**Hand-over after the visit: tracked underwater pool cleaner**

The customer equips public pools and services them for years. They want a tracked robot that scrubs the pool floor overnight, vacuums up the dirt and carries it in their filter bag. They expect 150 a year. Their fitters do all repairs with hand tools.

- **Size without bag:** at most 700 mm wide, 950 long and 400 high, to suit their trolley.
- **Mass:** at most 70 kg dry. Under water it should weigh 5 to 12 kg, so that it grips but can be drawn up by its cable. A hoist lifts it out.
- **Cleaning:** a brushed lane of at least 450 mm per pass, and at least 1,000 l/min of water.
- **Travel:** 0.2 m/s when cleaning, at least 0.3 m/s in transit, both ways. Each track's axle must hold 15 Nm continuously, all drag included. It turns on the spot and stands still on a slope if power fails.
- **Walls:** each end takes a 560 N push undamaged, also at a corner. Their controller needs a wall signal, and each side's travel in steps of 10 mm or less.
- **Supply:** 42 V three-phase, 2.5 kW at most, from their poolside cabinet. Their floating cable ends in a keyed M36 plug with three 80 A and seven 16 A contacts. Control is 24 V DC with a two-wire RS-485 bus.
- **Bag:** its mouth closes over a 68 mm neck with a 9 mm band.
- **Environment:** chlorinated water, hair, leaves and grit; IP68 at 4 m.
- **Cost:** works cost under €6,000, and tooling under €40,000 in all.

We have a general machine shop with sheet metal work, fabrication and assembly. Our regular suppliers cover castings, forgings, extrusions, plastics and rubber, springs, gears, coatings and electronics.

## Design

## What the pool floor asks for

Under water the tracks slip before they pull more than the machine's own weight. At the 12 kg limit that is 118 N, or 4.5 Nm a side at the belt's 76.4 mm pitch radius. Most of the 15 Nm is therefore for scrubbing.

A 70 kg machine drags perhaps 50 kg of water along. It meets a wall with ½ × 120 × 0.2² = 2.4 J at cleaning speed.

The plug has seven small contacts. The 24 V supply and the bus take four, which leaves three for driving.

## Choices that fix the layout

| Question | Taken | Alternative | Why it loses |
|---|---|---|---|
| Two tracks | one motor, a clutch and brake per side | a three-phase motor per side | needs ten small contacts; there are seven |
| Brushes | belts from the wheels | brush motors | more feeds, seals and cost |
| Pump | upright in the middle | lying down | two more bends, and weight off centre |
| Frame | aluminium plate | stainless plate | nearly three times the mass |
| Cover | vacuum formed | injection moulded | a tool for a 700 × 550 mm shell would use up the tooling money |

## One motor, two tracks

The motor gives 250 W at 1,400 rpm, or 1.7 Nm. Through a 30:1 worm at 64% that makes 32.7 Nm, against 2 × 15 = 30 Nm needed. The worm set is rated at 39 Nm and each clutch at 50 Nm, so one track can take the whole torque in a pivot turn. The inverter's 50 Nm peak exceeds the worm set's rating and must stay short; the set's maker has to confirm it.

The wheels have 48 teeth of 10 mm pitch: 46.7 rpm × 0.48 m gives 0.37 m/s. With a clutch's coil off, springs lock its output. The machine pivots on that held track, and stands on both when power fails.

Each run of track is tensioned to 250 N. With 300 N of dry weight on one wheel, the shaft sees about 580 N at the track's middle. That is 580 × 37 / 482 = 45 MPa where the 17 mm seat begins, before the key seat's notch. That may raise it to 110 MPa, reversed each turn, so fatigue in pool water has to be worked out. The outer 6005 bearing sees 580 × 108 / 36 = 1.7 kN, well below its static rating of about 6.5 kN.

A 46-tooth pulse wheel gives 92 edges a turn, one every 5.2 mm of track.

## Brushes that follow the floor

Each pair of arms pivots about a wheel axle, so the round belts keep their length as the brush moves. The arms are 138 mm long and slope down 13° on a level floor. They let the brush rise 36 mm and drop 12 mm.

Belt radii of 70.5 and 20 mm turn the brush 3.5 times as fast as the wheel. Each brush is two halves on a bronze pilot, one driven from each track, so they can differ in speed during a turn.

At each arm, the collar, bush and pulley leave 40 mm of floor bare. That would cut the unbroken lane to the 348 mm between the two gaps, 102 mm short. A fixed gap brush under the arm closes each gap with bristles 42.6 mm wide and 8.5 mm long. They lean with the arm, so their second row meets a level floor once the brush fingers bend by about 1 mm. Two screws, placed evenly about the arm's middle line, let one form fit both hands.

## Lifting dirt without pressing the machine down

Dirt enters a shallow box through two slots in its floor and four tubes that open behind the brushes. At 1,200 l/min the water enters at 0.020 m³/s / 0.0157 m² = 1.3 m/s.

The 1.7 kW pump motor sits above the impeller. Water rises around its pot and cools it. The impeller should take about 1.6 kW, an estimate to be tested.

Water leaves the 62 mm bore at 6.6 m/s. Straight up, it would press the machine down with 20 kg/s × 6.6 = 132 N, more than its underwater weight. A cone over the mouth turns the stream outward.

Closed-cell foam under the cover, beside the pump and inside the tracks leaves about 9 kg in water. It lies forward, against the weight of the drive.

## Meeting a wall

Each bumper bar rides on two sprung rods. It pivots at both, in a slot at one, so a corner push loads the rods lengthwise. Two 16 N/mm springs, preloaded by 1.5 mm, reach 2 × 16 × 17.5 = 560 N at full travel. They absorb 4.9 J over 16 mm, twice what cleaning speed brings.

A 560 N push at a corner roller puts 560 × 399 / 300 = 745 N on the nearer rod. The push acts 14.5 mm above the middle of the bracket's sheet, which is 40 × 4 mm at the bend and sees 745 × 14.5 / 107 = 101 MPa.

## Materials and processes at 150 a year

| Pieces | Material | Process, and what it asks |
|---|---|---|
| Cover, top panel, tray | ABS | vacuum formed; leaning walls, even sheet, routed openings |
| Frame plates, walls, side plates, arms | aluminium 5052 | laser cut, some bent; the arms' bush seats are bored afterwards |
| Gear case, motor and hub housings, pump bowl, pot, casing | aluminium A356 | sand cast; seats, joints and the bowl's water way machined |
| Wheels | acetal | turned and hobbed; no mould to pay for |
| Wheel and pump shafts | stainless 316 | turned and ground; hard-chromed under the lip seals |
| Cross shaft, worm shaft | C45, 42CrMo4 | turned and ground; they run inside sealed rooms |
| Impeller | stainless 316 | investment cast for its curved vanes |
| Brush segments | TPU | injection moulded; 12,000 a year repay a small tool |
| Gap brushes | acetal, with PA bristles | milled; a brush maker sets the bristles |
| Wear strips, track shoes | HDPE | milled |
| Floats | foam, 50 kg/m³ | moulded under the cover; sawn or milled elsewhere |

Bought: stators and rotors, worm set, clutches, bearings, seals, tracks, round belts, sensors, switches, connectors and fasteners.

## Cables

The tether socket feeds a sealed box behind the pump. The pump has 6 mm² cores, since its soft starter allows 70 A. Six signal leads end in keyed M12 plugs with one shared pin-out, so swapping two does no harm. A small board switches the clutches and reads the sensors.

## Building it and opening it

The gear case gets its worm set first, and is then closed by the hub housings and the motor. Frame, suction box, idler axle and end walls follow, then pump, inner floats, junction box and brushes. Side plates, tracks, bottom panel, bumpers and cover come last.

Four screws release the bottom panel and four more the impeller guard; the pump stays fixed. Four outlet screws and four foot screws free the cover. A track's guide rib cannot pass over the wheel teeth, so a track comes off together with both its wheels. That is the price of a track that cannot walk off.

## Check against the brief

| Target | Verdict |
|---|---|
| 700 × 950 × 400 mm | met: 597 × 856 × 359 |
| 70 kg dry | 60 kg estimated; to be weighed |
| 5 to 12 kg in water | about 9 kg estimated; to be tested |
| 450 mm lane | 502 mm edge to edge, provided that the brush fingers bend by 1 mm, so that the gap brushes' 42.6 mm cover the two strips of 40 mm that the brushes leave bare at their arms; if not, their bristles must be longer. Their drag counts against the 15 Nm; how well they scrub at travel speed is to be tested |
| 1,000 l/min | designed for 1,200; to be tested |
| 0.2 and 0.3 m/s | met: up to 0.37 |
| 15 Nm per track | 16.4 before the drag of the shaft seals; if that exceeds 1.4 a side, the motor must grow; to be tested |
| Turn on the spot | missed by 42 mm: it pivots about one held track, so its middle swings on a 240 mm radius; half a turn in one go would move it 480 mm, into the next lane. The control instructions must therefore set short swings, forward about one track, then back about the other; with swings of 10°, half a turn ends 480 × tan 5° = 42 mm off, and more if a held track creeps before its brake's teeth drop in; to be tested on wet tile. The customer has yet to accept this; otherwise one track needs a reversing gear |
| Hold on a slope | the brakes hold: 118 N × 0.076 m = 9 Nm against 50 Nm; the tracks' grip on wet tile is to be tested |
| 560 N at the ends | missed at the slotted pivot: the brackets hold, corners included, at 101 of 205 MPa, but the line contact in that pivot reaches about 1,080 MPa, which dents the bronze, so it needs a flat-sided sliding block and is to be tested |
| Wall signal; steps of 10 mm | met: a switch at each end; 5.2 mm, track slip aside |
| 2.5 kW | 1.95 kW of shaft power at 80% efficiency, plus 0.04 kW of control, is 2.48 without the floating cable's losses, which have to be added; if the sum passes 2.5, the impeller must be trimmed; to be tested |
| Cable plug, bag neck | met: M36 socket with the same contacts; 68 mm neck with 10 mm under its bead |
| IP68 at 4 m | to be tested; 0.4 bar is near the usual limit of lip seals |
| Hand tools | missed for the motors and the drive: shrunk stators and pressed bearings need heat and a press, so exchange units must be agreed with the customer |
| Hoist | met: 70 kg on one eye gives 687 × 84 / 1,600 = 36 MPa at its neck, against 160 |
| Hair, leaves, grit | to be tested; the impeller guard's 10 mm slots must widen if leaves clog them |
| Cost and tooling | not costed; the formed cover, sand castings, turned wheels and single drive motor serve them |

Weak spots that stay open:

- At full speed the bumper bottoms out. An estimated 2 kN per rod gives 2,000 × 14.5 / 107 = 271 MPa in the bracket, above the 205 MPa at which 316 yields, so the brackets may bend. They must become 6 mm thick, for 2,000 × 15.5 / 240 = 129 MPa; until then the control instructions must hold it to 0.2 m/s near walls, and this needs a test.
- The cover's flanks stand 2 to 3 mm outside the wear strips, so once the soft brush fingers bend, a flat wall rubs the cover before the strips, which must grow from 6 to 10 mm.
- Aluminium beside stainless screws in chlorinated water pits where it is bare. The suction box, bridge, idler hubs, pump diffuser, seal cover and junction box are therefore anodised, with only their dry seats masked. A scratch still lays the metal bare, so all coated aluminium needs its coating inspected at service.

design.py (build123d, millimetres) builds the pieces and their assembly, and ends with product, the parts list, where each made piece names the folder of its shop programs. Its other words: bodies: what moves as one, the first standing still; joins: how the copies of a body hold; joints: a tree, each at 0 in the pose drawn; stops: copies that meet at the end of a range; loops: pins that close a linkage; couples: gears, screws, belts and cables; followers: pushed along until they touch; rolls: how it runs on the floor; springs: their two ends; cables: drawn only; order: each copy with the way it comes from, and how far; show: about six seconds of the product at work; along: threaded on before the wire is fixed; yearly: how many are made in a year; spec: the ratings, loads, sizes and flows of such a product; drives: what moves each axis. Part 1 of 4:

FILE: design.py
"""Tracked pool cleaner. x across, y along the travel (front at -y), z up."""
import math
from functools import cache

from build123d import *


UP, DOWN = (Align.CENTER, Align.CENTER, Align.MIN), (Align.CENTER, Align.CENTER, Align.MAX)
WAYS = {"+X": (1, 0, 0), "-X": (-1, 0, 0), "+Y": (0, 1, 0), "-Y": (0, -1, 0), "+Z": (0, 0, 1), "-Z": (0, 0, -1)}
PITCH = {3: 0.5, 4: 0.7, 5: 0.8, 6: 1, 8: 1.25, 10: 1.5}  # ISO metric coarse
FIT, PRESSED, SHRUNK = 0.005, 0.016, 0.048  # interference on the radius: ground bearing seat (k5), ground rotor seat (s6), stator in its warmed housing
SLIP, SHIM, END_FLOAT = 0.015, 1, 0.1  # play on the radius for retaining compound; the DIN 988 shim that sets a shaft's end float, and that float
CENTRE_DEEP = 3
EDGE_BREAK = 0.3  # on the cut edges that a hand meets: frame plates, side plates and the ends of the bumper bars
SIDES = (1, -1)  # right, left


def ring(r, count, start=0):
    """Places spaced evenly on a circle."""
    return [(r * math.cos(a), r * math.sin(a)) for a in (math.radians(start + 360 * k / count) for k in range(count))]


def sleeve(bore_d, outside_d, z0, z1, edge=0):
    corner = (edge,) if edge else ()
    return [(bore_d / 2, z0, *corner), (outside_d / 2, z0, *corner), (outside_d / 2, z1, *corner), (bore_d / 2, z1, *corner)]


# ---- Skin: cover, top panel, tray and floats
PUMP_Y = 7
COVER_WALL, COVER_FOOT = 3.5, 105
CREST_Y, CREST_Z, CROWN_ALONG, CROWN_ACROSS = 100, 296, 2150, 8000
# Half width, front, rear, corner radius, and share of the height under the crown
COVER_ROWS = [(259, -343, 352, 48, 0), (258, -341, 350, 48, 0.17), (256, -338, 348, 47, 0.36), (249, -324, 344, 46, 0.68),
              (239, -294, 337, 45, 1), (184, -222, 236, 40, 1), (115, -110, 125, 50, 1)]
BLISTER_OUT, BLISTER_END, BLISTER_FADE, BLISTER_Z, BLISTER_RISE = 16.5, 232, 50, 162, 52  # it clears the tracks by 4.5
COVER_HOLE_R = 149
# Lower edge of each side as (y, z), through both wheel arches
COVER_EDGE = [(-370, 133), (-340, 133), (-311, 133), (-292, 140), (-274, 151), (-253, 159), (-232, 159), (-205, 153), (-186, 142), (-170, 129), (-154, 123),
              (-100, 124), (30, 132), (150, 136), (172, 139), (198, 152), (232, 160), (257, 156), (281, 143), (303, 128), (320, 124), (345, 124), (370, 124)]
GUIDE_X, HOOD_FACE, HOOD_DRAFT, HOOD_R, HOOD_EDGE, HOOD_ROOT = 150, -358, 4, 17, 8, 2
HOODS = [(-GUIDE_X, 35, 175, 25, 161), (0, 25, 186, 15, 170), (GUIDE_X, 35, 175, 25, 161)]  # x, half width, top; window's half width, top
WINDOW_R, TETHER_WINDOW, EYE_WINDOW = 5, (25, 226), (11, 222)  # half width and top of the ways for the tether socket and the lifting eyes
# Four feet are bonded into the cover and screwed to the end walls; they take the lift of the floats
FOOT_X, FOOT_W, FOOT_LEG, FOOT_SOLE, FOOT_SCREW_Z, FOOT_KNEE = 80, 30, 25, 102, 114, 128
FRONT_FOOT, REAR_FOOT = [(336.7, 135), (334.9, 150), (331.7, 165)], [(346.4, 135), (344.5, 165)]  # the bonded face: distance from the robot's middle, and z
VENT_W, VENT_END, VENTS = 8, 292, [(148, 270), (163, 260), (178, 250), (193, 250)]  # x and start of each slot
PANEL_WALL, PANEL_RISE, PANEL_FOOT = 2.9, 6.5, 240
PANEL_FRONT, PANEL_REAR, PANEL_HALF, PANEL_HALF_FRONT, PANEL_BOW, PANEL_CORNER = -256, 264, 192, 173, 44, 40
RING_R, RING_TOP, RING_W, LIP_Z = 141, 314, 20, 300
BOND = 0.25
TRAY_WALL, TRAY_SIDE, TRAY_TOP, TRAY_SEAT, TRAY_STEP, TRAY_R, TRAY_FOOT_R = 4.5, 4.4, 308, 265.5, 3, 144.95, 140.9
# Closed-cell floats of 50 kg/m3 leave about 9 kg in water; they lie forward, against the weight of the drive
FLOAT_X, FLOAT_Y, FLOAT_GAP, FLOAT_DRAFT, FLOAT_RECESS = 122, (-245, 245), 0.1, 2, 257
PUMP_WELL_R, FLOAT_PARTED, MOTOR_WELL_R, REAR_FLOAT_END, CABLE_WELL = 108, 75, 63, 173, (111, 24)  # the last: reach and width

# ---- Frame
AXLE_Y, AXLE_Z = 232.5, 77.5
SHEET = 3
FRAME_X, FRAME_T, FRAME_END, FRAME_FOOT, FRAME_TOP = 180, 6, 298, 11, 170
FRAME_OUT = FRAME_X + FRAME_T
FRAME_WINDOW, FRAME_WINDOW_AT = (130, 80, 15), (77, 98)
EYE_AT, EYE_R, EYE_D, EYE_ROOT = (372, 200), 18, 20, (270, 140)  # for the hoist's sling and the tether's strain relief
NOSE_D, NECK_BOLTS, TENSION, DRAW_X = 44, ring(32, 4, 45), 4, 145  # two screws draw the idler axle back by up to TENSION, to 250 N in each run of track; a nut locks each
BAR_Y, BAR_W, BAR_H, BAR_END_Z = 135, 20, 30, (18, 34)
DECK_T, PANEL_T = 6, 3
BAR_TOP = FRAME_FOOT + BAR_H
DECK_Z = BAR_TOP + DECK_T
DECK_SCREWS_X, BOTTOM_SCREWS_X = (-105, -35, 35, 105), (-70, 70)
INLET_D, INLET_BOLTS, GUARD_BOLTS, GUARD_D, GUARD_T = 96, ring(61, 4, 45), ring(61, 4), 140, 3
GUARD_SLOTS = [(-39, 42), (-26, 76), (-13, 90), (0, 94), (13, 90), (26, 76), (39, 42)]  # y and length, 10 wide; the bars bear the pump's suction when leaves shut them
MOUTH_Y, MOUTH_L, MOUTH_W = 95, 330, 22
TUBE_X, TUBE_Z, TUBE_D, TUBE_BORE, TUBE_SEAT = 145, 26, 25, 21, 12
TUBE_START = BAR_Y + BAR_W / 2 - TUBE_SEAT
WALL_TOP, WALL_SHELF, WALL_HALF, WALL_FOOT = 138, 258, 172, 9
EAR_Z, EAR_END, EAR_SCREWS = (46, 124), 274, [(283, 56), (283, 114)]
TAB_X, TAB_Y, TAB_FOOT, TAB_SCREW = 126, (271, 244), 115, (254, 123)  # under each guide block the shelf runs on, and a tab leads the bumper's blow into the frame plate
WALL_SCREWS = [*EAR_SCREWS, TAB_SCREW]
LEDGE_HALF, LEDGE_Z, LEDGE_END, RELIEF = 40, 41, 316, 3
BRIDGE_Y, BRIDGE_DROP, BRIDGE_SCREWS = (170, 286), 26, [(182, 153), (232, 153)]
SIDE_X, SIDE_FOOT, SIDE_SHELF, SIDE_HALF, SIDE_GAP_R, SIDE_SCREWS = 263, 11, 144, 150, 80, [(-100, 161), (100, 161)]
STRIP_L, STRIP_H, STRIP_T, STRIP_Z, STRIP_PITCH = 278, 20, 6, 32, 77
STRIP_SCREWS_Y = [STRIP_PITCH * (k - 1.5) for k in range(4)]
SHOE_HALF, SHOE_PAD, SHOE_TOP, SHOE_LIP, SHOE_SOLE, SHOE_SCREWS = 158, 100, 40, 2.5, 5, [(-70, 26), (70, 26)]
SHOE_X, SHOE_FLARE, SHOE_PAD_Z = (209, 268.5), (2, 20), 8
TRACK_FLOAT, INNER_FLOAT = (76, 296, 96), (58, 286, 100)
FLOAT_HEAD, FLOAT_CLEAR, FLOAT_KEY_WAY = (42, -178), 4, 12  # each inner float widens between pump and drive, up to this corner; its gap to both; the hole over a deck screw

# ---- Tracks: T10 timing belts of 141 teeth, with a K6 guide. Round pieces on the axles have the robot's x as their z
TRACK_PITCH, TRACK_X, TRACK_W, TRACK_BACK, TRACK_TOOTH = 10, 215, 50, 2, (5.3, 3.5, 2.5)
RIB_X, RIB, RIB_GROOVE = TRACK_X + TRACK_W / 2, (6, 3.3, 4), (6.5, 3, 5)  # the guide and its groove in each wheel: wide side, narrow side, height
WHEEL_TEETH, WHEEL_TIP, WHEEL_ROOT, WHEEL_GAP = 48, 75.45, 72.75, (6.3, 3.6)
WHEEL_PITCH_R = WHEEL_TEETH * TRACK_PITCH / (2 * math.pi)
WHEEL_IN, WHEEL_OUT, WHEEL_BORE, HUB_IN, HUB_OUT = 199, TRACK_X + TRACK_W, 17, 203, 250
WEB, DISH_R, BACK_DISH_R, HUB_R, BACK_HUB_R, DISH_FILLET = (236, 244), 65.5, 62, 15, 21, 2
WHEEL_HOLES, WHEEL_HOLE_D = ring(40, 6, 7.5), 27
BELT_D, BELT_X, BELT_WHEEL_R, BELT_PULLEY_R = 6, 204.5, 70.5, 20
# Each wheel is pressed on a hexagon: a keyed steel hub at the front, a plain bush at the rear
HEX_AF, HEX_CORNERS, HEX_END, HEX_NOSE, HEX_FILLET, THRUST_T = 27, 29.6, 233, 25, 4.2, 1.5
WHEEL = [(HEX_NOSE / 2, HUB_IN), (BACK_DISH_R - 6, HUB_IN), (BACK_DISH_R - 6, WHEEL_IN), (72.5, WHEEL_IN, 0.5), (72.5, TRACK_X - 1), (WHEEL_TIP, TRACK_X - 1),
         (WHEEL_TIP, WHEEL_OUT), (DISH_R - 6, WHEEL_OUT), (DISH_R - 6, HUB_OUT), (HEX_NOSE / 2, HUB_OUT, 0.3)]
WHEEL_HUB = [(WHEEL_BORE / 2, HUB_IN, 0.5), (HEX_CORNERS / 2, HUB_IN), (HEX_CORNERS / 2, HEX_END), (HEX_NOSE / 2 + 0.045, HEX_END), (HEX_NOSE / 2 + 0.045, HUB_OUT, 0.5), (WHEEL_BORE / 2, HUB_OUT, 0.3)]
WASHER_T, THREAD_END, IDLER_PLAY = 2.5, 264, 0.2

# ---- Drive: one motor, a 30:1 worm in a sealed room of fluid grease, a cross shaft, and a clutch with a brake to each track
CORD, GROOVE_W, GROOVE_DEEP = 2.5, 3.4, 1.9
BEARINGS = {"6004": (20, 27, 42, 12), "6005": (25, 32, 47, 12), "6201": (12, 18.4, 32, 10), "6202": (15, 21.4, 35, 11)}  # bore, inner ring, outside, width
WHEEL_SEAL, SHIELD_SEAL, TOWER_SEAL, OIL_SEAL, SEAL_W = (22, 35), (18, 30), (22, 40), (24, 35), 7  # DIN 3760: shaft and seat
SHAFT_KEY, DRIVE_KEY, WHEEL_KEY, IMPELLER_KEY = (6, 25, 3.5), (5, 25, 3), (5, 36, 3), (5, 18, 3)  # width, length, depth in the shaft
PLUG_D, PLUG_L, PLUG_SUNK, PLUG_TAPPED = 12, 6, 1, 10  # DIN 906
GEAR_TEETH, GEAR_D, GEAR_W, WORM_OFFSET, WORM_D, WORM_BORE, WORM_Z = 30, 66, 20, 45, 30, 14, (58, 97)
WORM_Y = WORM_OFFSET - AXLE_Y
CASE_HALF, CASE_R, CASE_BORE, CASE_SEAT, SHIELD_Z = 40, 60, 80, 90, (20, 36)
CASE_BOLTS, CASE_SEAL, SHIELD_RING, SHIELD_RING_Z, SHIELD_SEAL_Z = ring(54.5, 6, 30), 93, 85, 26, 34
CASE_FOOT, TOWER_R, TOWER_BORE, TOWER_NECK, TOWER_TOP, FLANGE_R, PILOT_SUNK, FILL_Z = 24, 26, 38, 140, 150, 71, 4.5, 112
TOWER_SEAL_Z = TOWER_TOP - PILOT_SUNK - SEAL_W
MOTOR_BOLTS, MOTOR_SEAL, MOTOR_PILOT = ring(65.5, 4, 45), 115, 112
LOW_BEARING_Z, TOP_BEARING_Z, STACK_Z, MOTOR_GLAND_Z = 33, 240, (168, 218), 229
WORM_SEAT, WORM_FOOT = TOP_BEARING_Z + 10 + SHIM + END_FLOAT, LOW_BEARING_Z + 10
STATOR_D, STATOR_BORE, AIR_GAP, ROTOR_BORE, WINDING = 106, 64, 0.35, 18, 16
TOWER = [(0, CASE_FOOT), (TOWER_R, CASE_FOOT + 1.5, -5), (TOWER_R, 120, -10), (38, TOWER_NECK - 2, -2), (FLANGE_R, TOWER_NECK + 1, -2), (FLANGE_R, TOWER_TOP), (0, TOWER_TOP)]
WORM_SHAFT = [(0, LOW_BEARING_Z), (6 + FIT, LOW_BEARING_Z, 0.5), (6 + FIT, WORM_FOOT + 0.3), (WORM_BORE / 2 - SLIP, WORM_FOOT + 0.3, 0.3), (WORM_BORE / 2 - SLIP, WORM_Z[1]), (TOWER_SEAL[0] / 2, WORM_Z[1], 1),
              (TOWER_SEAL[0] / 2, STACK_Z[0], 0.3), (ROTOR_BORE / 2 + PRESSED, STACK_Z[0]), (ROTOR_BORE / 2 + PRESSED, STACK_Z[1] + 2, 0.5), (8, STACK_Z[1] + 2), (8, TOP_BEARING_Z), (6 + FIT, TOP_BEARING_Z),
              (6 + FIT, TOP_BEARING_Z + 10, 0.5), (0, TOP_BEARING_Z + 10)]
MOTOR_HOUSING = [(STATOR_D / 2 - SHRUNK, TOWER_TOP - 4, 0.8), (MOTOR_PILOT / 2 - 0.07, TOWER_TOP - 4, 0.5), (MOTOR_PILOT / 2 - 0.07, TOWER_TOP), (FLANGE_R, TOWER_TOP, 0.5), (FLANGE_R, TOWER_TOP + 8, 0.5), (60.5, TOWER_TOP + 8), (60.5, TOWER_TOP + 11),
                 (58.3, 247, -6), (24, 247, -3), (23, 258, -3), (0, 258), (0, WORM_SEAT + 2), (13, WORM_SEAT + 2), (13, WORM_SEAT), (16 - FIT, WORM_SEAT), (16 - FIT, TOP_BEARING_Z, 0.5),
                 (51, TOP_BEARING_Z), (51, STACK_Z[1]), (STATOR_D / 2 - SHRUNK, STACK_Z[1])]
MOTOR_GLAND_R = 56
CROSS_END, CLUTCH_IN, CLUTCH_OUT, CROSS_KEY_Z, ARMATURE_KEY_Z, WHEEL_KEY_Z = 72, 16, 20, 57, 91, 225
CLUTCH_D, CLUTCH_Z, FIELD_BOLTS = (56, 80), (44, 71, 104), ring(36.5, 3, 60)  # the clutch's end of the case, and the brake's
CLUTCH_TEETH, CLUTCH_TEETH_Z, CLUTCH_TEETH_R, CLUTCH_MESH = 24, 74.5, (16, 24), 1.6
CROSS_HALF = [(10 + FIT, SHIELD_Z[0] + 12, 0.3), (SHIELD_SEAL[0] / 2, SHIELD_Z[0] + 12), (SHIELD_SEAL[0] / 2, CLUTCH_Z[0] - 2, 0.4), (CLUTCH_IN / 2 - SLIP, CLUTCH_Z[0] - 2), (CLUTCH_IN / 2 - SLIP, CROSS_END, 0.8), (0, CROSS_END)]
CROSS_SHAFT = [(r, -z, *c) for r, z, *c in CROSS_HALF[::-1]] + CROSS_HALF
SHIELD_FLOOR, SHIELD_GROOVE_R = SHIELD_Z[0] + 12 + END_FLOAT / 2, CASE_SEAT / 2 - 0.8 * CORD
SHIELD = [(21, SHIELD_Z[0], 0.5), (CASE_SEAT / 2 - 0.02, SHIELD_Z[0], 0.8), (CASE_SEAT / 2 - 0.02, SHIELD_Z[1], 0.5), (21, SHIELD_Z[1]), (21, SHIELD_SEAL_Z + SEAL_W, 0.5), (SHIELD_SEAL[1] / 2, SHIELD_SEAL_Z + SEAL_W, 0.8),
          (SHIELD_SEAL[1] / 2, SHIELD_SEAL_Z), (13, SHIELD_SEAL_Z), (13, SHIELD_SEAL_Z - 1.2), (18, SHIELD_SEAL_Z - 1.2), (18, SHIELD_FLOOR), (21, SHIELD_FLOOR)]
HUB_BEARINGS_Z, LIP_SEAL_Z, NOSE_END, HUB_PORTS_Z, HUB_PORT_R, PULSE_ROOM = (126, 162), 189, 197, (66, 114), 46.5, (32, 121)
HUB_FLOOR, PULSE_END = HUB_BEARINGS_Z[1] + 12, HUB_BEARINGS_Z[0] - 2
CLIP_GROOVE_R, CLIP_GROOVE_W = 24.75, 1.85  # DIN 472
HUB_HOUSING = [(41, SHIELD_Z[1], 0.5), (CASE_SEAT / 2 - 0.02, SHIELD_Z[1], 0.5), (CASE_SEAT / 2 - 0.02, CASE_HALF), (CASE_R, CASE_HALF, 0.5), (CASE_R, CASE_HALF + 8, 0.5), (49.5, CASE_HALF + 8), (49.5, CASE_HALF + 11),
               (47.9, 126, -8), (38, 137, -8), (37, FRAME_X), (NOSE_D / 2, FRAME_X), (NOSE_D / 2, NOSE_END, 0.8), (WHEEL_SEAL[1] / 2, NOSE_END, 0.8), (WHEEL_SEAL[1] / 2, LIP_SEAL_Z), (15, LIP_SEAL_Z),
               (15, HUB_FLOOR + 1), (20, HUB_FLOOR + 1), (20, HUB_FLOOR), (23.5, HUB_FLOOR), (23.5, HUB_BEARINGS_Z[0]), (CLIP_GROOVE_R, HUB_BEARINGS_Z[0]), (CLIP_GROOVE_R, HUB_BEARINGS_Z[0] - CLIP_GROOVE_W),
               (23.5, HUB_BEARINGS_Z[0] - CLIP_GROOVE_W), (23.5, PULSE_ROOM[1], 0.8), PULSE_ROOM, (PULSE_ROOM[0], CLUTCH_Z[2]), (CLUTCH_D[1] / 2 + 0.03, CLUTCH_Z[2]), (CLUTCH_D[1] / 2 + 0.03, CLUTCH_Z[2] - 6), (41, CLUTCH_Z[2] - 8)]
AXLE_END = [(5, THREAD_END, 1), (0, THREAD_END)]
# The bearings pass over the seal's hard-chromed track without touching it
WHEEL_SHAFT = [(0, CROSS_END + 5), (CLUTCH_OUT / 2 - SLIP, CROSS_END + 5, 0.8), (CLUTCH_OUT / 2 - SLIP, PULSE_END), (12.5 + FIT, PULSE_END, 0.5), (12.5 + FIT, HUB_BEARINGS_Z[0] + 12), (15, HUB_BEARINGS_Z[0] + 12, 0.3),
               (15, HUB_BEARINGS_Z[1], 0.3), (12.5 + FIT, HUB_BEARINGS_Z[1]), (12.5 + FIT, HUB_FLOOR, 0.5), (WHEEL_SEAL[0] / 2, HUB_FLOOR), (WHEEL_SEAL[0] / 2, HUB_IN, 0.5),
               (WHEEL_BORE / 2 - 0.02, HUB_IN), (WHEEL_BORE / 2 - 0.02, HUB_OUT, 0.5), (5, HUB_OUT), *AXLE_END]
PULSE_MODULE, PULSE_TEETH, PULSE_W, SENSOR_PITCH, SENSOR_GAP = 1.25, 46, 8, 1, 1  # an edge every 5.2 mm of track, or 0.6 degrees of heading
PULSE_R, PULSE_Z = PULSE_MODULE * (PULSE_TEETH / 2 + 1), (HUB_PORTS_Z[1] - PULSE_W / 2, HUB_PORTS_Z[1] + PULSE_W / 2)
PULSE_WHEEL = [(CLUTCH_OUT / 2 + 0.02, PULSE_Z[0], 0.5), (PULSE_R, PULSE_Z[0]), (PULSE_R, PULSE_Z[1]), (14, PULSE_Z[1]), (14, PULSE_END, 0.5), (CLUTCH_OUT / 2 + 0.02, PULSE_END, 0.5)]
SENSOR_L, THRUST_Z = HUB_PORT_R - PULSE_R - SENSOR_GAP, HUB_IN - IDLER_PLAY - THRUST_T
IDLER_END = [(10, THRUST_Z, 0.3), (WHEEL_BORE / 2 - 0.08, THRUST_Z), (WHEEL_BORE / 2 - 0.08, HUB_OUT + IDLER_PLAY, 0.5), (5, HUB_OUT + IDLER_PLAY), *AXLE_END]
IDLER_AXLE = [(r, -z, *c) for r, z, *c in IDLER_END[::-1]] + IDLER_END
IDLER_HUB = [(10.03, 152, 0.5), (18, 152, 0.5), (18, 168), (37, 168, 0.5), (37, FRAME_X, 0.5), (NOSE_D / 2, FRAME_X), (NOSE_D / 2, NOSE_END, 0.8), (10.03, NOSE_END, 0.5)]
IDLER_SET_Z = 159

# ---- Brushes: two halves on each pair of arms, each half belted to its own track
ARM_L, ARM_X, ARM_T, ARM_R, ARM_TIP_R, ARM_SEATS = 138, 191, 6, 66, 19, (50, 22)
BRUSH_R, CORE_R, BRISTLES, BRISTLE_D, SEGMENT_W, MAIN_SEGMENTS, END_SEGMENTS = 46, 19, 16, (4.8, 4.2), 11, 16, 4  # tufts are moulded fingers
ARM_DROP = math.degrees(math.asin((AXLE_Z - BRUSH_R) / ARM_L))
ARM_UP, ARM_DOWN, REAR_LIFT = 15, 5, 6
TIE_AT, TIE_W, STOP_L, STOP_TIP = 81, 15, 25, 2.4  # the stop screw sets how far the brush drops into a dip
LOWEST = math.radians(ARM_DROP + ARM_DOWN)
STOP_OUT = (AXLE_Z - LEDGE_Z - (TIE_AT + STOP_TIP) * math.sin(LOWEST)) / math.cos(LOWEST)
BRUSH_SHAFT_D, BRUSH_FLAT, COLLAR_W, BRUSH_START, PULLEY_X = 16, 6.5, 12, 1.5, (198.5, 210.5)
MAIN_END = BRUSH_START + MAIN_SEGMENTS * SEGMENT_W
NOSE_X, NOSE_L, NOSE_RIM = PULLEY_X[1] + END_SEGMENTS * SEGMENT_W, 12, 4
SPLAY_COUNT, SPLAY_R, SPLAY_OUT, DISC_T = 12, 42, 44, 4
BRUSH_END = NOSE_X + NOSE_L - DISC_T - 0.5
PILOT_D, PILOT_L, PILOT_DEEP = 10, 30, 32  # the halves turn on each other
BRUSH_SHAFT = [(0, BRUSH_START + PILOT_DEEP), (PILOT_D / 2, BRUSH_START + PILOT_DEEP), (PILOT_D / 2, BRUSH_START, 0.4), (BRUSH_SHAFT_D / 2, BRUSH_START, 0.8), (BRUSH_SHAFT_D / 2, BRUSH_END, 0.8), (0, BRUSH_END)]
FLATS = [(BRUSH_START, MAIN_END + COLLAR_W - 1), (PULLEY_X[0] + 1, BRUSH_END)]
PILOT_HALF = [(11, BRUSH_START - 0.1), (PILOT_D / 2 - 0.04, BRUSH_START - 0.1), (PILOT_D / 2 - 0.04, PILOT_L, 0.5), (0, PILOT_L)]
PILOT = [(r, -z, *c) for r, z, *c in PILOT_HALF[::-1]] + PILOT_HALF
ARM_BUSH = [(NOSE_D / 2 + 0.1, FRAME_OUT + 0.3, 0.4), (27, FRAME_OUT + 0.3), (27, ARM_X), (ARM_SEATS[0] / 2 + 0.04, ARM_X), (ARM_SEATS[0] / 2 + 0.04, ARM_X + ARM_T, 0.5), (NOSE_D / 2 + 0.1, ARM_X + ARM_T, 0.4)]
BRUSH_BUSH = [(8.12, ARM_X - 1.3, 0.3), (14, ARM_X - 1.3), (14, ARM_X), (ARM_SEATS[1] / 2 + 0.04, ARM_X), (ARM_SEATS[1] / 2 + 0.04, PULLEY_X[0] - 0.2, 0.5), (8.12, PULLEY_X[0] - 0.2, 0.3)]
COLLAR = sleeve(BRUSH_SHAFT_D + 0.1, 2 * CORE_R, 0, COLLAR_W, 0.5)
PULLEY_R = BELT_PULLEY_R + 1
PULLEY = sleeve(BRUSH_SHAFT_D + 0.1, 2 * PULLEY_R, *PULLEY_X, 0.5)
NOSE_DISC = sleeve(5.5, 18, 0, DISC_T)
# A fixed brush under each arm scrubs the 40 mm that collar, arm and pulley leave bare; its foot passes under the round belt, outside the brush's reach
GAP_AT, GAP_SCREW_Y, GAP_LEG, GAP_FOOT = 108, 8, (12, 14, 16), (8, 40, 45, 45)  # leg: width, top, thickness; foot: width, depth of its back and its sole, length
GAP_TUFTS, GAP_TUFT_D, GAP_PITCH, GAP_ROW, GAP_TIP = 17, 2.6, 2.5, 1.5, 53.5  # two staggered rows

# ---- Bumpers, drawn as the front one
BUMPER_Y, BUMPER_W, BUMPER_H, BUMPER_WALL, BUMPER_HALF, BUMPER_FACE, BUMPER_TRAVEL = -378, 35, 25, 2, 257, 222, 16
BUMPER_Z, BUMPER_FRONT = WALL_TOP + BUMPER_H / 2, BUMPER_Y - BUMPER_W
BUFFER = [(0, 0), (8, 0, -0.8), (8, 3.5, -0.8), (3, 3.5, -0.8), (3, 7.5, -0.8), (7, 7.5, -0.8), (7, BUMPER_H, -1.5), (0, BUMPER_H)]
ROLLER_AT = (249, -404.5)
ROLLER = [(4.6, 0.3, 0.3), (23.5, 0.3, 0.8), (23.5, 19, 0.8), (20, 19, 0.5), (20, 13), (4.6, 13, 0.3)]
ROLLER_SLEEVE = [(2.6, 0), (4.5, 0, 0.3), (4.5, 13.3), (6, 13.3), (6, BUMPER_H - 2 * BUMPER_WALL - 0.1, 0.3), (2.6, BUMPER_H - 2 * BUMPER_WALL - 0.1)]
# The bar swings on a pivot at each rod, one of them in a slot, so that a push on a corner loads the rods only along their length
BRACKET_W, BRACKET_TOE, PIVOT_Y, PIVOT_D, PIVOT_SLOT, PIVOT_PLAY, PIVOT_FLANGE = 30, -419, BUMPER_Y - BUMPER_W / 2, 8, 3, 0.2, 1.5
BRACKET_T, BRACKET_BACK_W = 4, 40  # it widens under the bar, toward its bend
PIVOT_FOOT = WALL_TOP - BRACKET_T - PIVOT_PLAY - PIVOT_FLANGE
PIVOT = [(2.6, PIVOT_FOOT), (8, PIVOT_FOOT, 0.3), (8, PIVOT_FOOT + PIVOT_FLANGE), (PIVOT_D / 2, PIVOT_FOOT + PIVOT_FLANGE), (PIVOT_D / 2, WALL_TOP, 0.3), (2.6, WALL_TOP)]
NUT_PLATE = (20, 30, 5)  # inside the bar
BLOCK_Y, BLOCK_W, GUIDE_BORE, GUIDE_PLAY, ROD_Z = (-315, -240), 40, 12, 0.2, WALL_TOP + 10  # guides, springs and switches
ROD_START = BUMPER_Y + 5
ROD_FACE = ROD_START + BRACKET_T
# Two springs of 16 N/mm stop the machine from its cleaning speed; at full speed the rods' heads meet the guide blocks
SPRING_D, SPRING_WIRE, SPRING_COILS, SPRING_FREE, SPRING_L = 21, 3, 7.5, 53.5, 52
ROD_COLLAR, ROD_HEAD, ROD_L = (y - ROD_FACE for y in (BLOCK_Y[0] - SPRING_L, BLOCK_Y[0] - BUMPER_TRAVEL, BLOCK_Y[1]))
HEAD_R, STEM_R = SPRING_D / 2 - SPRING_WIRE - 0.3, (GUIDE_BORE - GUIDE_PLAY) / 2
ROD = [(0, 0), (SPRING_D / 2, 0, 0.5), (SPRING_D / 2, ROD_COLLAR, 0.3), (HEAD_R, ROD_COLLAR), (HEAD_R, ROD_HEAD, 0.3), (STEM_R, ROD_HEAD), (STEM_R, ROD_L, 0.5), (0, ROD_L)]
BLOCK_SCREWS, SWITCH_SCREWS = [(-14, -283), (14, -266)], [(-11, -283), (11, -283)]
SHELF_SCREWS = [(s * GUIDE_X + x, y) for s in SIDES for x, y in BLOCK_SCREWS] + SWITCH_SCREWS
SWITCH_Y, SWITCH_W = (-335, -275), 32

# ---- Pump, drawn about its own axis at the robot's heights
PUMP_R, WATER_R, BOWL_TOP, DIFFUSER_TOP, PUMP_BOLTS = 118, 100, 92, 122, ring(111.5, 6, 0)
BOWL = [(INLET_D / 2, DECK_Z - 4, 1), (INLET_D / 2 + 4, DECK_Z - 4, 0.5), (INLET_D / 2 + 4, DECK_Z), (69, DECK_Z), (70, 63, -4), (PUMP_R, 78), (PUMP_R, BOWL_TOP, 0.5),
        (WATER_R + 3, BOWL_TOP, 0.5), (WATER_R + 3, BOWL_TOP - 3), (WATER_R, BOWL_TOP - 3), (WATER_R - 10, 78), (63, 70), (INLET_D / 2, 57)]
POT_PILOT, POT_R, POT_BOLTS, POT_SEAL, PUMP_BEARING_Z, PUMP_TOP_BEARING_Z = 141, 86, ring(80.5, 6, 0), 144, 127, 224
# The face seal runs in a chamber of white oil, and a lip seal shuts that from the motor
FACE_SEAL_Z, OIL_R, OIL_Z, OIL_WAY = (94, 102, 116), 30, (98, 117), 8  # foot of the seat, faces, back of the head
SEAL_COVER_R, SEAL_COVER_BOLTS, SEAL_COVER_RING = 44, ring(38.5, 4, 45), 63
SEAL_COVER = [(11, BOWL_TOP), (SEAL_COVER_R - 0.03, BOWL_TOP), (SEAL_COVER_R - 0.03, OIL_Z[0], 0.5), (22, OIL_Z[0]), (22, FACE_SEAL_Z[1], 0.5), (17.5, FACE_SEAL_Z[1], 0.8), (17.5, FACE_SEAL_Z[0]), (11, FACE_SEAL_Z[0])]
PUMP_SEAT = PUMP_TOP_BEARING_Z + 11 + SHIM + END_FLOAT
PUMP_STATOR_D, PUMP_STATOR_BORE, PUMP_ROTOR_BORE, PUMP_STACK_Z, PUMP_WINDING = 135, 70, 24, (148, 203), 18
DIFFUSER = [(SEAL_COVER_R, BOWL_TOP, 0.5), (WATER_R + 0.2, BOWL_TOP), (WATER_R + 0.2, BOWL_TOP - 2.5), (WATER_R + 2.95, BOWL_TOP - 2.5, 0.5), (WATER_R + 2.95, BOWL_TOP), (PUMP_R, BOWL_TOP, 0.5), (PUMP_R, DIFFUSER_TOP, 0.5), (30, DIFFUSER_TOP),
            (30, PUMP_BEARING_Z + 12, 0.5), (23.5, PUMP_BEARING_Z + 12, 0.5), (23.5, PUMP_BEARING_Z), (20, PUMP_BEARING_Z), (20, PUMP_BEARING_Z - 1), (14, PUMP_BEARING_Z - 1), (14, OIL_Z[1] + SEAL_W),
            (OIL_SEAL[1] / 2, OIL_Z[1] + SEAL_W), (OIL_SEAL[1] / 2, OIL_Z[1], 0.8), (OIL_R, OIL_Z[1]), (OIL_R, OIL_Z[0]), (SEAL_COVER_R, OIL_Z[0])]
CUP_R, CUP_ARC, CUP_FLOOR, PASSAGE_R, PASSAGE_W, PASSAGE_ARC, PUMP_GLAND_Z, PUMP_GLAND_R, CABLE_WAY = (47, 63), 300, 99, 93, 13, 68, 107, 116.5, 13
PUMP_POT = [(PUMP_STATOR_D / 2 - SHRUNK, DIFFUSER_TOP - 4, 0.8), (POT_PILOT / 2 - 0.085, DIFFUSER_TOP - 4, 0.5), (POT_PILOT / 2 - 0.085, DIFFUSER_TOP), (POT_R, DIFFUSER_TOP, 0.5), (POT_R, DIFFUSER_TOP + 8, 0.5), (75.5, DIFFUSER_TOP + 8),
            (75.5, DIFFUSER_TOP + 11), (73.1, 231, -10), (26, 231, -4), (24, 243, -5), (0, 243), (0, PUMP_SEAT + 2), (14.5, PUMP_SEAT + 2), (14.5, PUMP_SEAT), (17.5 - FIT, PUMP_SEAT),
            (17.5 - FIT, PUMP_TOP_BEARING_Z, 0.5), (65, PUMP_TOP_BEARING_Z), (65, PUMP_STACK_Z[1]), (PUMP_STATOR_D / 2 - SHRUNK, PUMP_STACK_Z[1])]
OUTLET_R, OUTLET_BOLTS, OUTLET_TOP, OUTLET_FLANGE = 31, ring(42, 4, 45), 291, 5
PUMP_CASING = [(WATER_R + 0.5, DIFFUSER_TOP), (PUMP_R, DIFFUSER_TOP, 0.5), (PUMP_R, DIFFUSER_TOP + 8, 0.5), (106.5, DIFFUSER_TOP + 8), (106.5, DIFFUSER_TOP + 11), (102.5, 258, -26), (54, 261, -4), (51, TRAY_SEAT), (OUTLET_R, TRAY_SEAT, 0.5),
               (OUTLET_R, 256), (96.7, 252, -20)]
OUTLET_FOOT = TRAY_SEAT + TRAY_WALL
# The filter bag, a consumable that is not fitted here, is clamped under the bead with a 9 mm band; all screws there lie flush
OUTLET = [(OUTLET_R, OUTLET_FOOT, 0.5), (49, OUTLET_FOOT, 0.5), (49, OUTLET_FOOT + OUTLET_FLANGE, 0.8), (34, OUTLET_FOOT + OUTLET_FLANGE), (34, OUTLET_TOP - 6), (35.5, OUTLET_TOP - 6), (35.5, OUTLET_TOP, -2), (OUTLET_R, OUTLET_TOP, 0.8)]
CAP_R, CAP_Z, CAP_HOLES = 32, (345, 354), ring(24, 8, 22.5)
DEFLECTOR = [(0, 310), (5, 310, -4), (11.5, 333, -22), (27, CAP_Z[0]), (CAP_R, CAP_Z[0], 0.5), (CAP_R, CAP_Z[1], 0.8), (0, CAP_Z[1])]
STRAP_W, STRAP_T, STRAP_R, STRAP_FOOT, STRAP_TOP, STRAP_TAB, STRAP_SCREWS_Z, STRAP_HOLES = 11, 2.5, 28, 272, 359, 11, (280, 348.5), (3.4, 4.5)
IMPELLER_R, IMPELLER_BACK, IMPELLER_HUB, IMPELLER_BORE, VANES, VANE_T, IMPELLER_KEY_Z = 61.5, (85, 90), 64, 16, 5, 4, 78
VANE_R, VANE_OFFSET, VANE_ARC = 42, 25, (63, 158)  # each vane is one arc that leaves the rim at 21 degrees: 1,200 l/min take 1.6 kW
IMPELLER_SWEEP = [(0, IMPELLER_HUB), (22, IMPELLER_HUB), (30, 58), (INLET_D / 2 - 0.5, 58), (IMPELLER_R, 69.8), (IMPELLER_R, IMPELLER_BACK[1]), (0, IMPELLER_BACK[1])]
PUMP_SHAFT = [(0, 47), (5, 47, 1), (5, IMPELLER_HUB + 3), (IMPELLER_BORE / 2 - 0.01, IMPELLER_HUB + 3, 0.5), (IMPELLER_BORE / 2 - 0.01, IMPELLER_BACK[1]), (10, IMPELLER_BACK[1], 0.5), (10, FACE_SEAL_Z[2]),
              (OIL_SEAL[0] / 2, FACE_SEAL_Z[2], 0.5), (OIL_SEAL[0] / 2, PUMP_BEARING_Z - 2), (12.5 + FIT, PUMP_BEARING_Z - 0.5), (12.5 + FIT, PUMP_BEARING_Z + 12), (15, PUMP_BEARING_Z + 12, 0.3),
              (15, PUMP_STACK_Z[0], 0.3), (PUMP_ROTOR_BORE / 2 + PRESSED, PUMP_STACK_Z[0]), (PUMP_ROTOR_BORE / 2 + PRESSED, PUMP_STACK_Z[1] + 2, 0.5), (10.5, PUMP_STACK_Z[1] + 2), (10.5, PUMP_TOP_BEARING_Z), (7.5 + FIT, PUMP_TOP_BEARING_Z),
              (7.5 + FIT, PUMP_TOP_BEARING_Z + 11, 0.5), (0, PUMP_TOP_BEARING_Z + 11)]

# ---- Junction box and slave board
BOX_Y, BOX_L, BOX_W, BOX_H, BOX_WALL, BOX_FLOOR, LID_T = 236, 208, 120, 56, 14, 10, 6
BOX_TOP, BOX_IN = FRAME_TOP + BOX_H, FRAME_TOP + BOX_FLOOR
BOX_FEET = [(s * 97, BOX_Y + t * 36) for s in SIDES for t in SIDES]
LID_SCREWS = [(x, BOX_Y + s * 55) for s in SIDES for x in (-99, -33, 33, 99)]
BOX_SEAL = (2 * 93.5, 2 * 49.5, 11.5)  # length, width and corner of the groove's middle
GLAND_Y = BOX_Y - 32
# Each signal lead has a keyed M12 plug of its own. All share one pin-out (1: 24 V, 2: coil, 3: ground, 4: signal) and wire only the pins that they use, so a swap does no harm
LEAD_PORTS, MOTOR_GLAND = [(s * x, GLAND_Y) for s in SIDES for x in (28, 50, 72)], (-72, GLAND_Y + 22)
LEAD_SOCKET_H, LEAD_PLUG_H, LEAD_THREAD = 12, 20, 8
SOCKET_Z, SOCKET_THREAD, SOCKET_HEAD_Y, SOCKET_HEAD = 202, 36, 380, 45  # the tether rises from behind the cover, inside the reach of the pressed bumper
BOARD_AT, BOARD_L, BOARD_W, BOARD_T, BOARD_LIFT = (42, BOX_Y + 14), 88, 56, 1.6, 6
BOARD_HOLES = [(x, y) for x in (-39, 39) for y in (-23, 23)]
TERMINAL_AT, TERMINAL_SCREWS, TERMINAL_H, TERMINAL_POLES = (-48, BOX_Y + 26), (-34, 34), 22, [10 * k - 25 for k in range(6)]
# Keyed JST sockets on the board: place, poles and series. The clutches have the larger series, so that no switch's plug fits on 24 V and no coil's on an input
PLUGS = {"rear switch": (-30, -14, 2, "XH"), "left pulse": (-18, -14, 3, "XH"), "left clutch": (-6, -15, 2, "VH"), "right clutch": (6, -15, 2, "VH"), "right pulse": (18, -14, 3, "XH"),
         "front switch": (30, -14, 2, "XH"), "drive heat": (-37, 1, 2, "XH"), "pump heat": (-37, 11, 2, "XH"), "tether": (-22, 21, 4, "XH")}
PLUG_H = {"XH": 7, "VH": 11}

# ---- Standard parts
CAP_HEAD = {3: 5.5, 4: 7, 5: 8.5}  # ISO 4762
BUTTON_HEAD = {4: 7.6, 5: 9.5, 6: 10.5}  # ISO 7380
SOCKET_AF = {3: 2, 4: 2.5, 5: 3, 6: 4}
LOCK_NUT = {3: (5.5, 2.4, 4), 4: (7, 3.2, 5), 5: (8, 4.7, 6.2), 10: (16, 8.4, 11.4)}  # ISO 10511: across flats, height of the hexagon, height
GLANDS = {12: (15, 22, 7, 6), 20: (24, 25, 13, 8)}  # across flats, height, bore, length of thread
CLINCH_HOLE, WIDE_WASHER_T = 8.7, 1.6  # M6


def level(places, z):
    return [(x, y, z) for x, y in places]


def facing(at, way):
    """A place whose z axis points that way."""
    return Plane(origin=at, z_dir=WAYS.get(way, way)).location


def outline(points):
    """A sketch through points; a third number chamfers that corner or, if negative, rounds it."""
    corners, eased = [Vector(p[:2]) for p in points], []
    for k, (p, corner) in enumerate(zip(points, corners)):
        size = p[2] if len(p) == 3 else 0
        back, on = ((corners[(k + step) % len(corners)] - corner).normalized() for step in (-1, 1))
        half = math.radians(back.get_angle(on)) / 2
        run = size if size >= 0 else -size / math.tan(half)
        middle = corner + (back + on).normalized() * (-size / math.sin(half) + size) if size < 0 else None
        eased.append((corner + back * run, middle, corner + on * run))
    with BuildSketch() as s:
        with BuildLine():
            for k, (start, middle, end) in enumerate(eased):
                if start != eased[k - 1][2]:
                    Line(eased[k - 1][2], start)
                if middle is not None:
                    ThreePointArc(start, middle, end)
                elif start != end:
                    Line(start, end)
        make_face()
    return s.sketch


def rounded(long, wide, r=None):
    """A rectangle with round corners or, without r, a slot."""
    with BuildSketch() as s:
        RectangleRounded(long, wide, r) if r else SlotOverall(long, wide)
    return s.sketch


def section(points):
    """The half section of a round piece, from (radius, z) points."""
    return Plane.XZ * outline(points)


def turned(points):
    with BuildPart() as p:
        revolve(section(points), Axis.Z)
    return p.part


def bore(places, d, depth):
    with Locations(*places):
        Cylinder(d / 2, depth, align=DOWN, mode=Mode.SUBTRACT)


def tapped(places, d, depth):
    """Blind tapped holes, drilled three pitches deeper than the thread."""
    bore(places, d, depth)
    bore(places, d - PITCH[d], depth + 3 * PITCH[d])


def countersunk(places, d, depth):
    """Holes for ISO 10642 heads."""
    bore(places, 1.1 * d, depth)
    with Locations(*places):
        Cone(0, 1.12 * d, 1.12 * d, align=DOWN, mode=Mode.SUBTRACT)


def centre_holes(profile):
    """In both ends of a shaft that is ground between centres."""
    with Locations(facing((0, 0, profile[0][1]), "-Z"), (0, 0, profile[-1][1])):
        Cone(0, CENTRE_DEEP * math.tan(math.radians(30)), CENTRE_DEEP, align=DOWN, mode=Mode.SUBTRACT)


def seal_groove(place, bore_d):
    """The face groove for an O-ring of that bore."""
    revolve(place * section(sleeve(bore_d + CORD - GROOVE_W, bore_d + CORD + GROOVE_W, -GROOVE_DEEP, 0)), Axis(place), mode=Mode.SUBTRACT)


def key_seat(d, key, z):
    """DIN 6885 seat in a shaft of diameter d, on its +x side."""
    wide, long, deep = key
    extrude(Plane.YZ.offset(d / 2 - deep) * Pos(0, z) * Rot(0, 0, 90) * rounded(long, wide), deep + 1, mode=Mode.SUBTRACT)


def key_top(d, key):
    return d / 2 + key[0] - key[2] + 0.3


def keyway(d, key, z0, z1):
    """DIN 6885 keyway through a hub of bore d, on its +x side."""
    with Locations((0, 0, z0)):
        Box(key_top(d, key), key[0], z1 - z0, align=(Align.MIN, Align.CENTER, Align.MIN), mode=Mode.SUBTRACT)


def folded(points, radius=None):
    """The section of bent sheet, from the corners of its middle line."""
    thick = radius or SHEET
    with BuildSketch() as s:
        with BuildLine():
            FilletPolyline(*points, radius=1.5 * thick)
            offset(amount=thick / 2, side=Side.BOTH, kind=Kind.INTERSECTION)
        make_face()
        for end, inner in ((points[0], points[1]), (points[-1], points[-2])):
            way = (Vector(end) - Vector(inner)).normalized()
            with Locations(Location(Vector(end) + way * thick / 2, math.degrees(math.atan2(way.Y, way.X)))):
                Rectangle(thick, 1.2 * thick, mode=Mode.SUBTRACT)
    return s.sketch


def crown(x, y):
    """Height of the cover's top."""
    return CREST_Z - (y - CREST_Y) ** 2 / (2 * CROWN_ALONG) - x ** 2 / (2 * CROWN_ACROSS)


def ease(t):
    t = min(max(t, 0), 1)
    return t * t * (3 - 2 * t)


def plan(half, front, rear, r, side=20):
    """Points round a rounded rectangle, anticlockwise from the middle of its front."""
    turns = [math.radians(a) for a in range(0, 91, 18)]
    right = [((half - r) * k, front) for k in (0, 0.3, 0.56, 0.76, 0.9)]
    right += [(half - r + r * math.sin(a), front + r - r * math.cos(a)) for a in turns]
    right += [(half, front + r + (rear - front - 2 * r) * (k / side - 0.08 * math.sin(2 * math.pi * k / side))) for k in range(1, side)]
    right += [(half - r + r * math.cos(a), rear - r + r * math.sin(a)) for a in turns]
    right += [((half - r) * k, rear) for k in (0.9, 0.76, 0.56, 0.3, 0)]
    return right + [(-x, y) for x, y in right[-2:0:-1]]


def circle_toward(points, r, z):
    """A circle about the pump's axis, with a point toward each of the given ones."""
    return [Vector(0, PUMP_Y, z) + Vector(p[0], p[1] - PUMP_Y).normalized() * r for p in points]


def blended(rows, per=3):
    """Rows along the smooth curve that the given rows are the frame of."""
    rows = [[2 * a - b for a, b in zip(rows[0], rows[1])], *rows, [2 * a - b for a, b in zip(rows[-1], rows[-2])]]
    steps = [(k, i / per) for k in range(len(rows) - 2) for i in range(per)]
    steps = [(0, 0.5)] + [s for s in steps if 0.5 < s[0] + s[1] < len(rows) - 2.5] + [(len(rows) - 3, 0.5)]
    return [[a * ((1 - t) ** 2 / 2) + b * (0.5 + t - t * t) + c * (t * t / 2) for a, b, c in zip(*rows[k:k + 3])] for k, t in steps]


def lofted(rings, inset):
    """The solid through rings of points, moved inward by inset; the first and the last ring stay level."""
    wires = []
    for k, ring in enumerate(rings):
        below, above = rings[max(k - 1, 0)], rings[min(k + 1, len(rings) - 1)]
        points = []
        for i, p in enumerate(ring):
            along = (ring[(i + 1) % len(ring)] - p).normalized() + (p - ring[i - 1]).normalized()
            up = sum((v.normalized() for v in (above[i] - p, p - below[i]) if v.length), Vector())
            points.append(p - along.cross(up).normalized() * inset)
        if k in (0, len(rings) - 1):
            z = sum(q.Z for q in points) / len(points)
            points = [Vector(q.X, q.Y, z) for q in points]
        wires.append(Wire([Edge.make_spline(points, periodic=True, parameters=list(range(len(points) + 1)))]))
    return Solid.make_loft(wires)


@cache
def cover_body(inset=0):
    rings = []
    for half, front, rear, corner, share in blended(COVER_ROWS):
        ring = []
        for x, y in plan(half, front, rear, corner):
            z = COVER_FOOT + share * (crown(x, y) - COVER_FOOT)
            swell = ease((BLISTER_END + BLISTER_FADE - abs(y)) / BLISTER_FADE) * ease((BLISTER_Z + BLISTER_RISE - z) / BLISTER_RISE)
            ring.append(Vector(x + math.copysign(BLISTER_OUT * swell, x), y, z))
        rings.append(ring)
    rings.append(circle_toward([tuple(p) for p in rings[-1]], 70, crown(0, PUMP_Y)))
    return lofted(rings, inset)


def hood(x, half, top, inset):
    lean = math.tan(math.radians(HOOD_DRAFT))
    high = top - COVER_FOOT
    with BuildPart() as p:
        for down in (high + inset, inset):
            with BuildSketch(Plane.XY.offset(top - down)):
                with Locations((x, HOOD_FACE + 25)):
                    Rectangle(2 * (half - inset + down * lean), 2 * (25 - inset + (down - high / 2) * lean))
        loft()
        fillet(p.faces().sort_by(Axis.Z)[-1].edges().filter_by(Axis.Y), HOOD_R - inset)
        front = p.faces().sort_by(Axis.Y)[0]
        fillet(front.edges().sort_by(Axis.Z)[1:], HOOD_EDGE - inset)
    return p.part


@cache
def cover_form(inset=0):
    """The cover's outside with its hoods; at one wall's inset, the forming tool."""
    form = cover_body(inset).fuse(*[hood(x, half, top, inset) for x, half, top, *_ in HOODS])
    roots = [e for e in form.faces().sort_by(SortBy.AREA)[-1].edges() if e.center().Z > COVER_FOOT + 1 and e.center().Y < -300]
    return form if inset else form.fillet(HOOD_ROOT, roots)


def rear_windows():
    return [(0, *TETHER_WINDOW), *[(s * (FRAME_X + FRAME_T / 2), *EYE_WINDOW) for s in SIDES]]


@cache
def make_cover():
    with BuildPart() as p:
        add(cover_form())
        add(cover_form(COVER_WALL), mode=Mode.SUBTRACT)
        with BuildSketch(Plane.YZ):
            with BuildLine():
                Spline(*COVER_EDGE)
                Polyline(COVER_EDGE[-1], (COVER_EDGE[-1][0], 90), (COVER_EDGE[0][0], 90), COVER_EDGE[0])
            make_face()
        extrude(amount=300, both=True, mode=Mode.SUBTRACT)
        with BuildSketch(Plane.XZ):  # windows for the bumper guides and wall switches
            for x, _, _, half, top in HOODS:
                with Locations((x, top - 40)):
                    RectangleRounded(2 * half, 80, WINDOW_R)
        extrude(amount=400, both=True, mode=Mode.SUBTRACT)
        with BuildSketch(Plane.XY.offset(260)):
            with Locations((0, PUMP_Y)):
                Circle(COVER_HOLE_R)
            for x, start in VENTS:
                for side in (1, -1):
                    SlotCenterPoint((side * x, (start + VENT_END) / 2), (side * x, start + VENT_W / 2), VENT_W)
        extrude(amount=60, mode=Mode.SUBTRACT)
        for x, half, top in rear_windows():
            extrude(Plane.XZ.offset(-300) * Pos(x, top - 70) * rounded(2 * half, 140, WINDOW_R), 70, dir=(0, 1, 0), mode=Mode.SUBTRACT)
    return p.part


def foot_outline(face):
    """Drawn flat: x is the distance from the robot's middle, y its z."""
    leg = FRAME_END + FOOT_LEG
    return outline([(FRAME_END, FOOT_SOLE, 3), (leg, FOOT_SOLE, 1), (leg, FOOT_KNEE, -7), *face, (FRAME_END, face[-1][1], 1)])


def cover_foot(face):
    with BuildPart() as p:
        extrude(foot_outline(face), FOOT_W, dir=(0, 0, 1))
        bore([facing((FRAME_END + FOOT_LEG, FOOT_SCREW_Z, FOOT_W / 2), "+X")], 6.6, FOOT_LEG)
    return p.part


@cache
def make_front_foot():
    return cover_foot(FRONT_FOOT)


@cache
def make_rear_foot():
    return cover_foot(REAR_FOOT)


def panel_outline(inset):
    out = []
    for x, y in plan(PANEL_HALF - inset, PANEL_FRONT + inset, PANEL_REAR - inset, PANEL_CORNER - inset, 12):
        t = (y - PANEL_FRONT) / (PANEL_REAR - PANEL_FRONT)
        out.append((x * (1 - (1 - PANEL_HALF_FRONT / PANEL_HALF) * (1 - t) ** 2), y + PANEL_BOW * (x / PANEL_HALF) ** 2 * (1 - 2 * t)))
    return out

@cache
def panel_body(inset=0):
    on_crown = lambda points, lift: [Vector(x, y, crown(x, y) + lift) for x, y in points]
    flat = panel_outline(15)
    outer = RING_R + RING_W
    foot = [tuple(p + (Vector(*q) - p) * 0.62)[:2] for p, q in zip(circle_toward(flat, outer, 0), flat)]
    rows = [[Vector(x, y, PANEL_FOOT) for x, y in panel_outline(-3)], on_crown(panel_outline(-1.5), -16), on_crown(panel_outline(-0.8), -7), on_crown(panel_outline(0.4), PANEL_RISE),
            on_crown(flat, PANEL_RISE), on_crown(foot, PANEL_RISE), circle_toward(flat, outer + 2, RING_TOP), circle_toward(flat, outer - 9, RING_TOP),
            circle_toward(flat, RING_R + 1.5, RING_TOP), circle_toward(flat, RING_R + 0.5, RING_TOP - 10), circle_toward(flat, RING_R - 0.5, LIP_Z - 6), circle_toward(flat, RING_R - 6, LIP_Z - 14)]
    return lofted(blended(rows), inset)


@cache
def under_crown(lift):
    with BuildPart() as p:
        for x in (-220, 0, 220):
            with BuildSketch(Plane.YZ.offset(x)):
                with BuildLine():
                    a, b = (-290, crown(x, -290) + lift), (290, crown(x, 290) + lift)
                    Bezier(a, (0, 2 * (crown(x, 0) + lift) - (a[1] + b[1]) / 2), b)
                    Polyline(b, (290, 200), (-290, 200), a)
                make_face()
        loft()
    return p.part


@cache
def make_top_panel():
    with BuildPart() as p:
        add(panel_body())
        add(panel_body(PANEL_WALL), mode=Mode.SUBTRACT)
        with Locations((0, PUMP_Y, LIP_Z)):
            Cylinder(RING_R + 8, 30, align=DOWN, mode=Mode.SUBTRACT)
        add(under_crown(BOND), mode=Mode.SUBTRACT)
    return p.part


def tray_profile(out):
    """The tray's inside, filled; out moves it outward, to the outside."""
    floor, side = TRAY_SEAT + TRAY_WALL - out, min(out, TRAY_SIDE)
    return [(0, floor), (88, floor, -8 - TRAY_WALL + out), (98, floor - TRAY_STEP, -8 - out), (TRAY_FOOT_R + side, floor - TRAY_STEP, -6 - out), (TRAY_R + side, TRAY_TOP), (0, TRAY_TOP)]


@cache
def make_tray():
    with BuildPart() as p:
        revolve(section(tray_profile(TRAY_WALL)), Axis.Z)
        revolve(section(tray_profile(0)), Axis.Z, mode=Mode.SUBTRACT)
        bore([(0, 0, TRAY_TOP)], 2 * OUTLET_R, 60)
        bore(level(OUTLET_BOLTS, TRAY_TOP), 5.5, 60)
    return p.part


def under_cover(corners):
    """What the cover shuts in over a plan on the frame's top, clear of tray and pump."""
    with BuildPart() as p:
        extrude(Plane.XY.offset(FRAME_TOP) * outline(corners), 130, dir=(0, 0, 1), taper=FLOAT_DRAFT)
        add(cover_body(COVER_WALL + FLOAT_GAP), mode=Mode.INTERSECT)
        with Locations((0, PUMP_Y, FLOAT_RECESS)):
            Cone(COVER_HOLE_R + 4, COVER_HOLE_R + 6, 50, align=UP, mode=Mode.SUBTRACT)
        with Locations((0, PUMP_Y, FRAME_TOP)):
            Cone(PUMP_WELL_R, PUMP_WELL_R + 3, 90, align=UP, mode=Mode.SUBTRACT)
    return p.part


def both_halves(corners):
    return corners + [(-x, y) for x, y in corners[::-1]]


@cache
def make_front_float():
    x, y, (reach, wide) = FLOAT_X - 1, FLOAT_Y[0] - 1, CABLE_WELL
    with BuildPart() as p:
        add(under_cover(both_halves([(280, -380), (280, y), (x, y), (x, PUMP_Y - FLOAT_PARTED)])))
        with Locations((0, WORM_Y, FRAME_TOP)):
            Cone(MOTOR_WELL_R, MOTOR_WELL_R + 4, 120, align=UP, mode=Mode.SUBTRACT)
        extrude(Pos(-reach / 2, WORM_Y, FRAME_TOP) * rounded(reach, wide), 120, dir=(0, 0, 1), taper=-FLOAT_DRAFT, mode=Mode.SUBTRACT)
    return p.part


@cache
def make_rear_float():
    return under_cover(both_halves([(FLOAT_X - 1, PUMP_Y + FLOAT_PARTED), (FLOAT_X - 1, REAR_FLOAT_END)]))


@cache
def make_right_float():
    return under_cover([(FLOAT_X, FLOAT_Y[0]), (302, FLOAT_Y[0]), (302, FLOAT_Y[1]), (FLOAT_X, FLOAT_Y[1])])


@cache
def make_left_float():
    with BuildPart() as p:
        add(mirror(make_right_float(), Plane.YZ, mode=Mode.PRIVATE))
    return p.part


def arm_point(along, across, angle):
    """(distance from the robot's middle, z) of a point on a brush arm that stands at that angle above level."""
    a = math.radians(angle)
    return AXLE_Y + along * math.cos(a) - across * math.sin(a), AXLE_Z + along * math.sin(a) + across * math.cos(a)


@cache
def make_frame_plate():
    """Drawn flat: x is the robot's y, y its z."""
    up = ARM_UP - ARM_DROP
    tip = arm_point(TIE_AT + 5, TIE_W / 2, up)
    root = (FRAME_END, tip[1] - (tip[0] - FRAME_END) * math.tan(math.radians(up)))
    end = [(FRAME_END, FRAME_FOOT, -6), (*root, -2), (*tip, -2), (tip[0], tip[1] + 10, -3), (FRAME_END, tip[1] + 26, -6)]
    y, z = EYE_AT
    eye = [(FRAME_END, EYE_ROOT[1], -10), (y + EYE_R, z - 15, -15), (y + EYE_R, z + EYE_R, -15), (y - EYE_R, z + EYE_R, -15), (EYE_ROOT[0], FRAME_TOP, -20)]
    with BuildPart() as p:
        with BuildSketch():
            add(outline([*end, *eye, (-FRAME_END, FRAME_TOP, -6), *[(-e[0], *e[1:]) for e in end[::-1]]]))
            with Locations(EYE_AT):
                Circle(EYE_D / 2, mode=Mode.SUBTRACT)
            with Locations(*[(s * FRAME_WINDOW_AT[0], FRAME_WINDOW_AT[1]) for s in SIDES]):
                RectangleRounded(*FRAME_WINDOW, mode=Mode.SUBTRACT)
            with Locations((-AXLE_Y, AXLE_Z)):
                Circle(NOSE_D / 2 + 0.15, mode=Mode.SUBTRACT)
                with Locations(*NECK_BOLTS):
                    Circle(2.75, mode=Mode.SUBTRACT)
            with Locations((AXLE_Y, AXLE_Z)):
                SlotCenterToCenter(TENSION, NOSE_D + 0.3, mode=Mode.SUBTRACT)
                with Locations(*NECK_BOLTS):
                    SlotCenterToCenter(TENSION, 5.5, mode=Mode.SUBTRACT)
            with Locations(*[(s * y, z) for s in SIDES for y, z in WALL_SCREWS + [(BAR_Y, z) for z in BAR_END_Z]], *BRIDGE_SCREWS, *SIDE_SCREWS, *SHOE_SCREWS):
                Circle(2.75, mode=Mode.SUBTRACT)
        extrude(amount=FRAME_T)
    return p.part
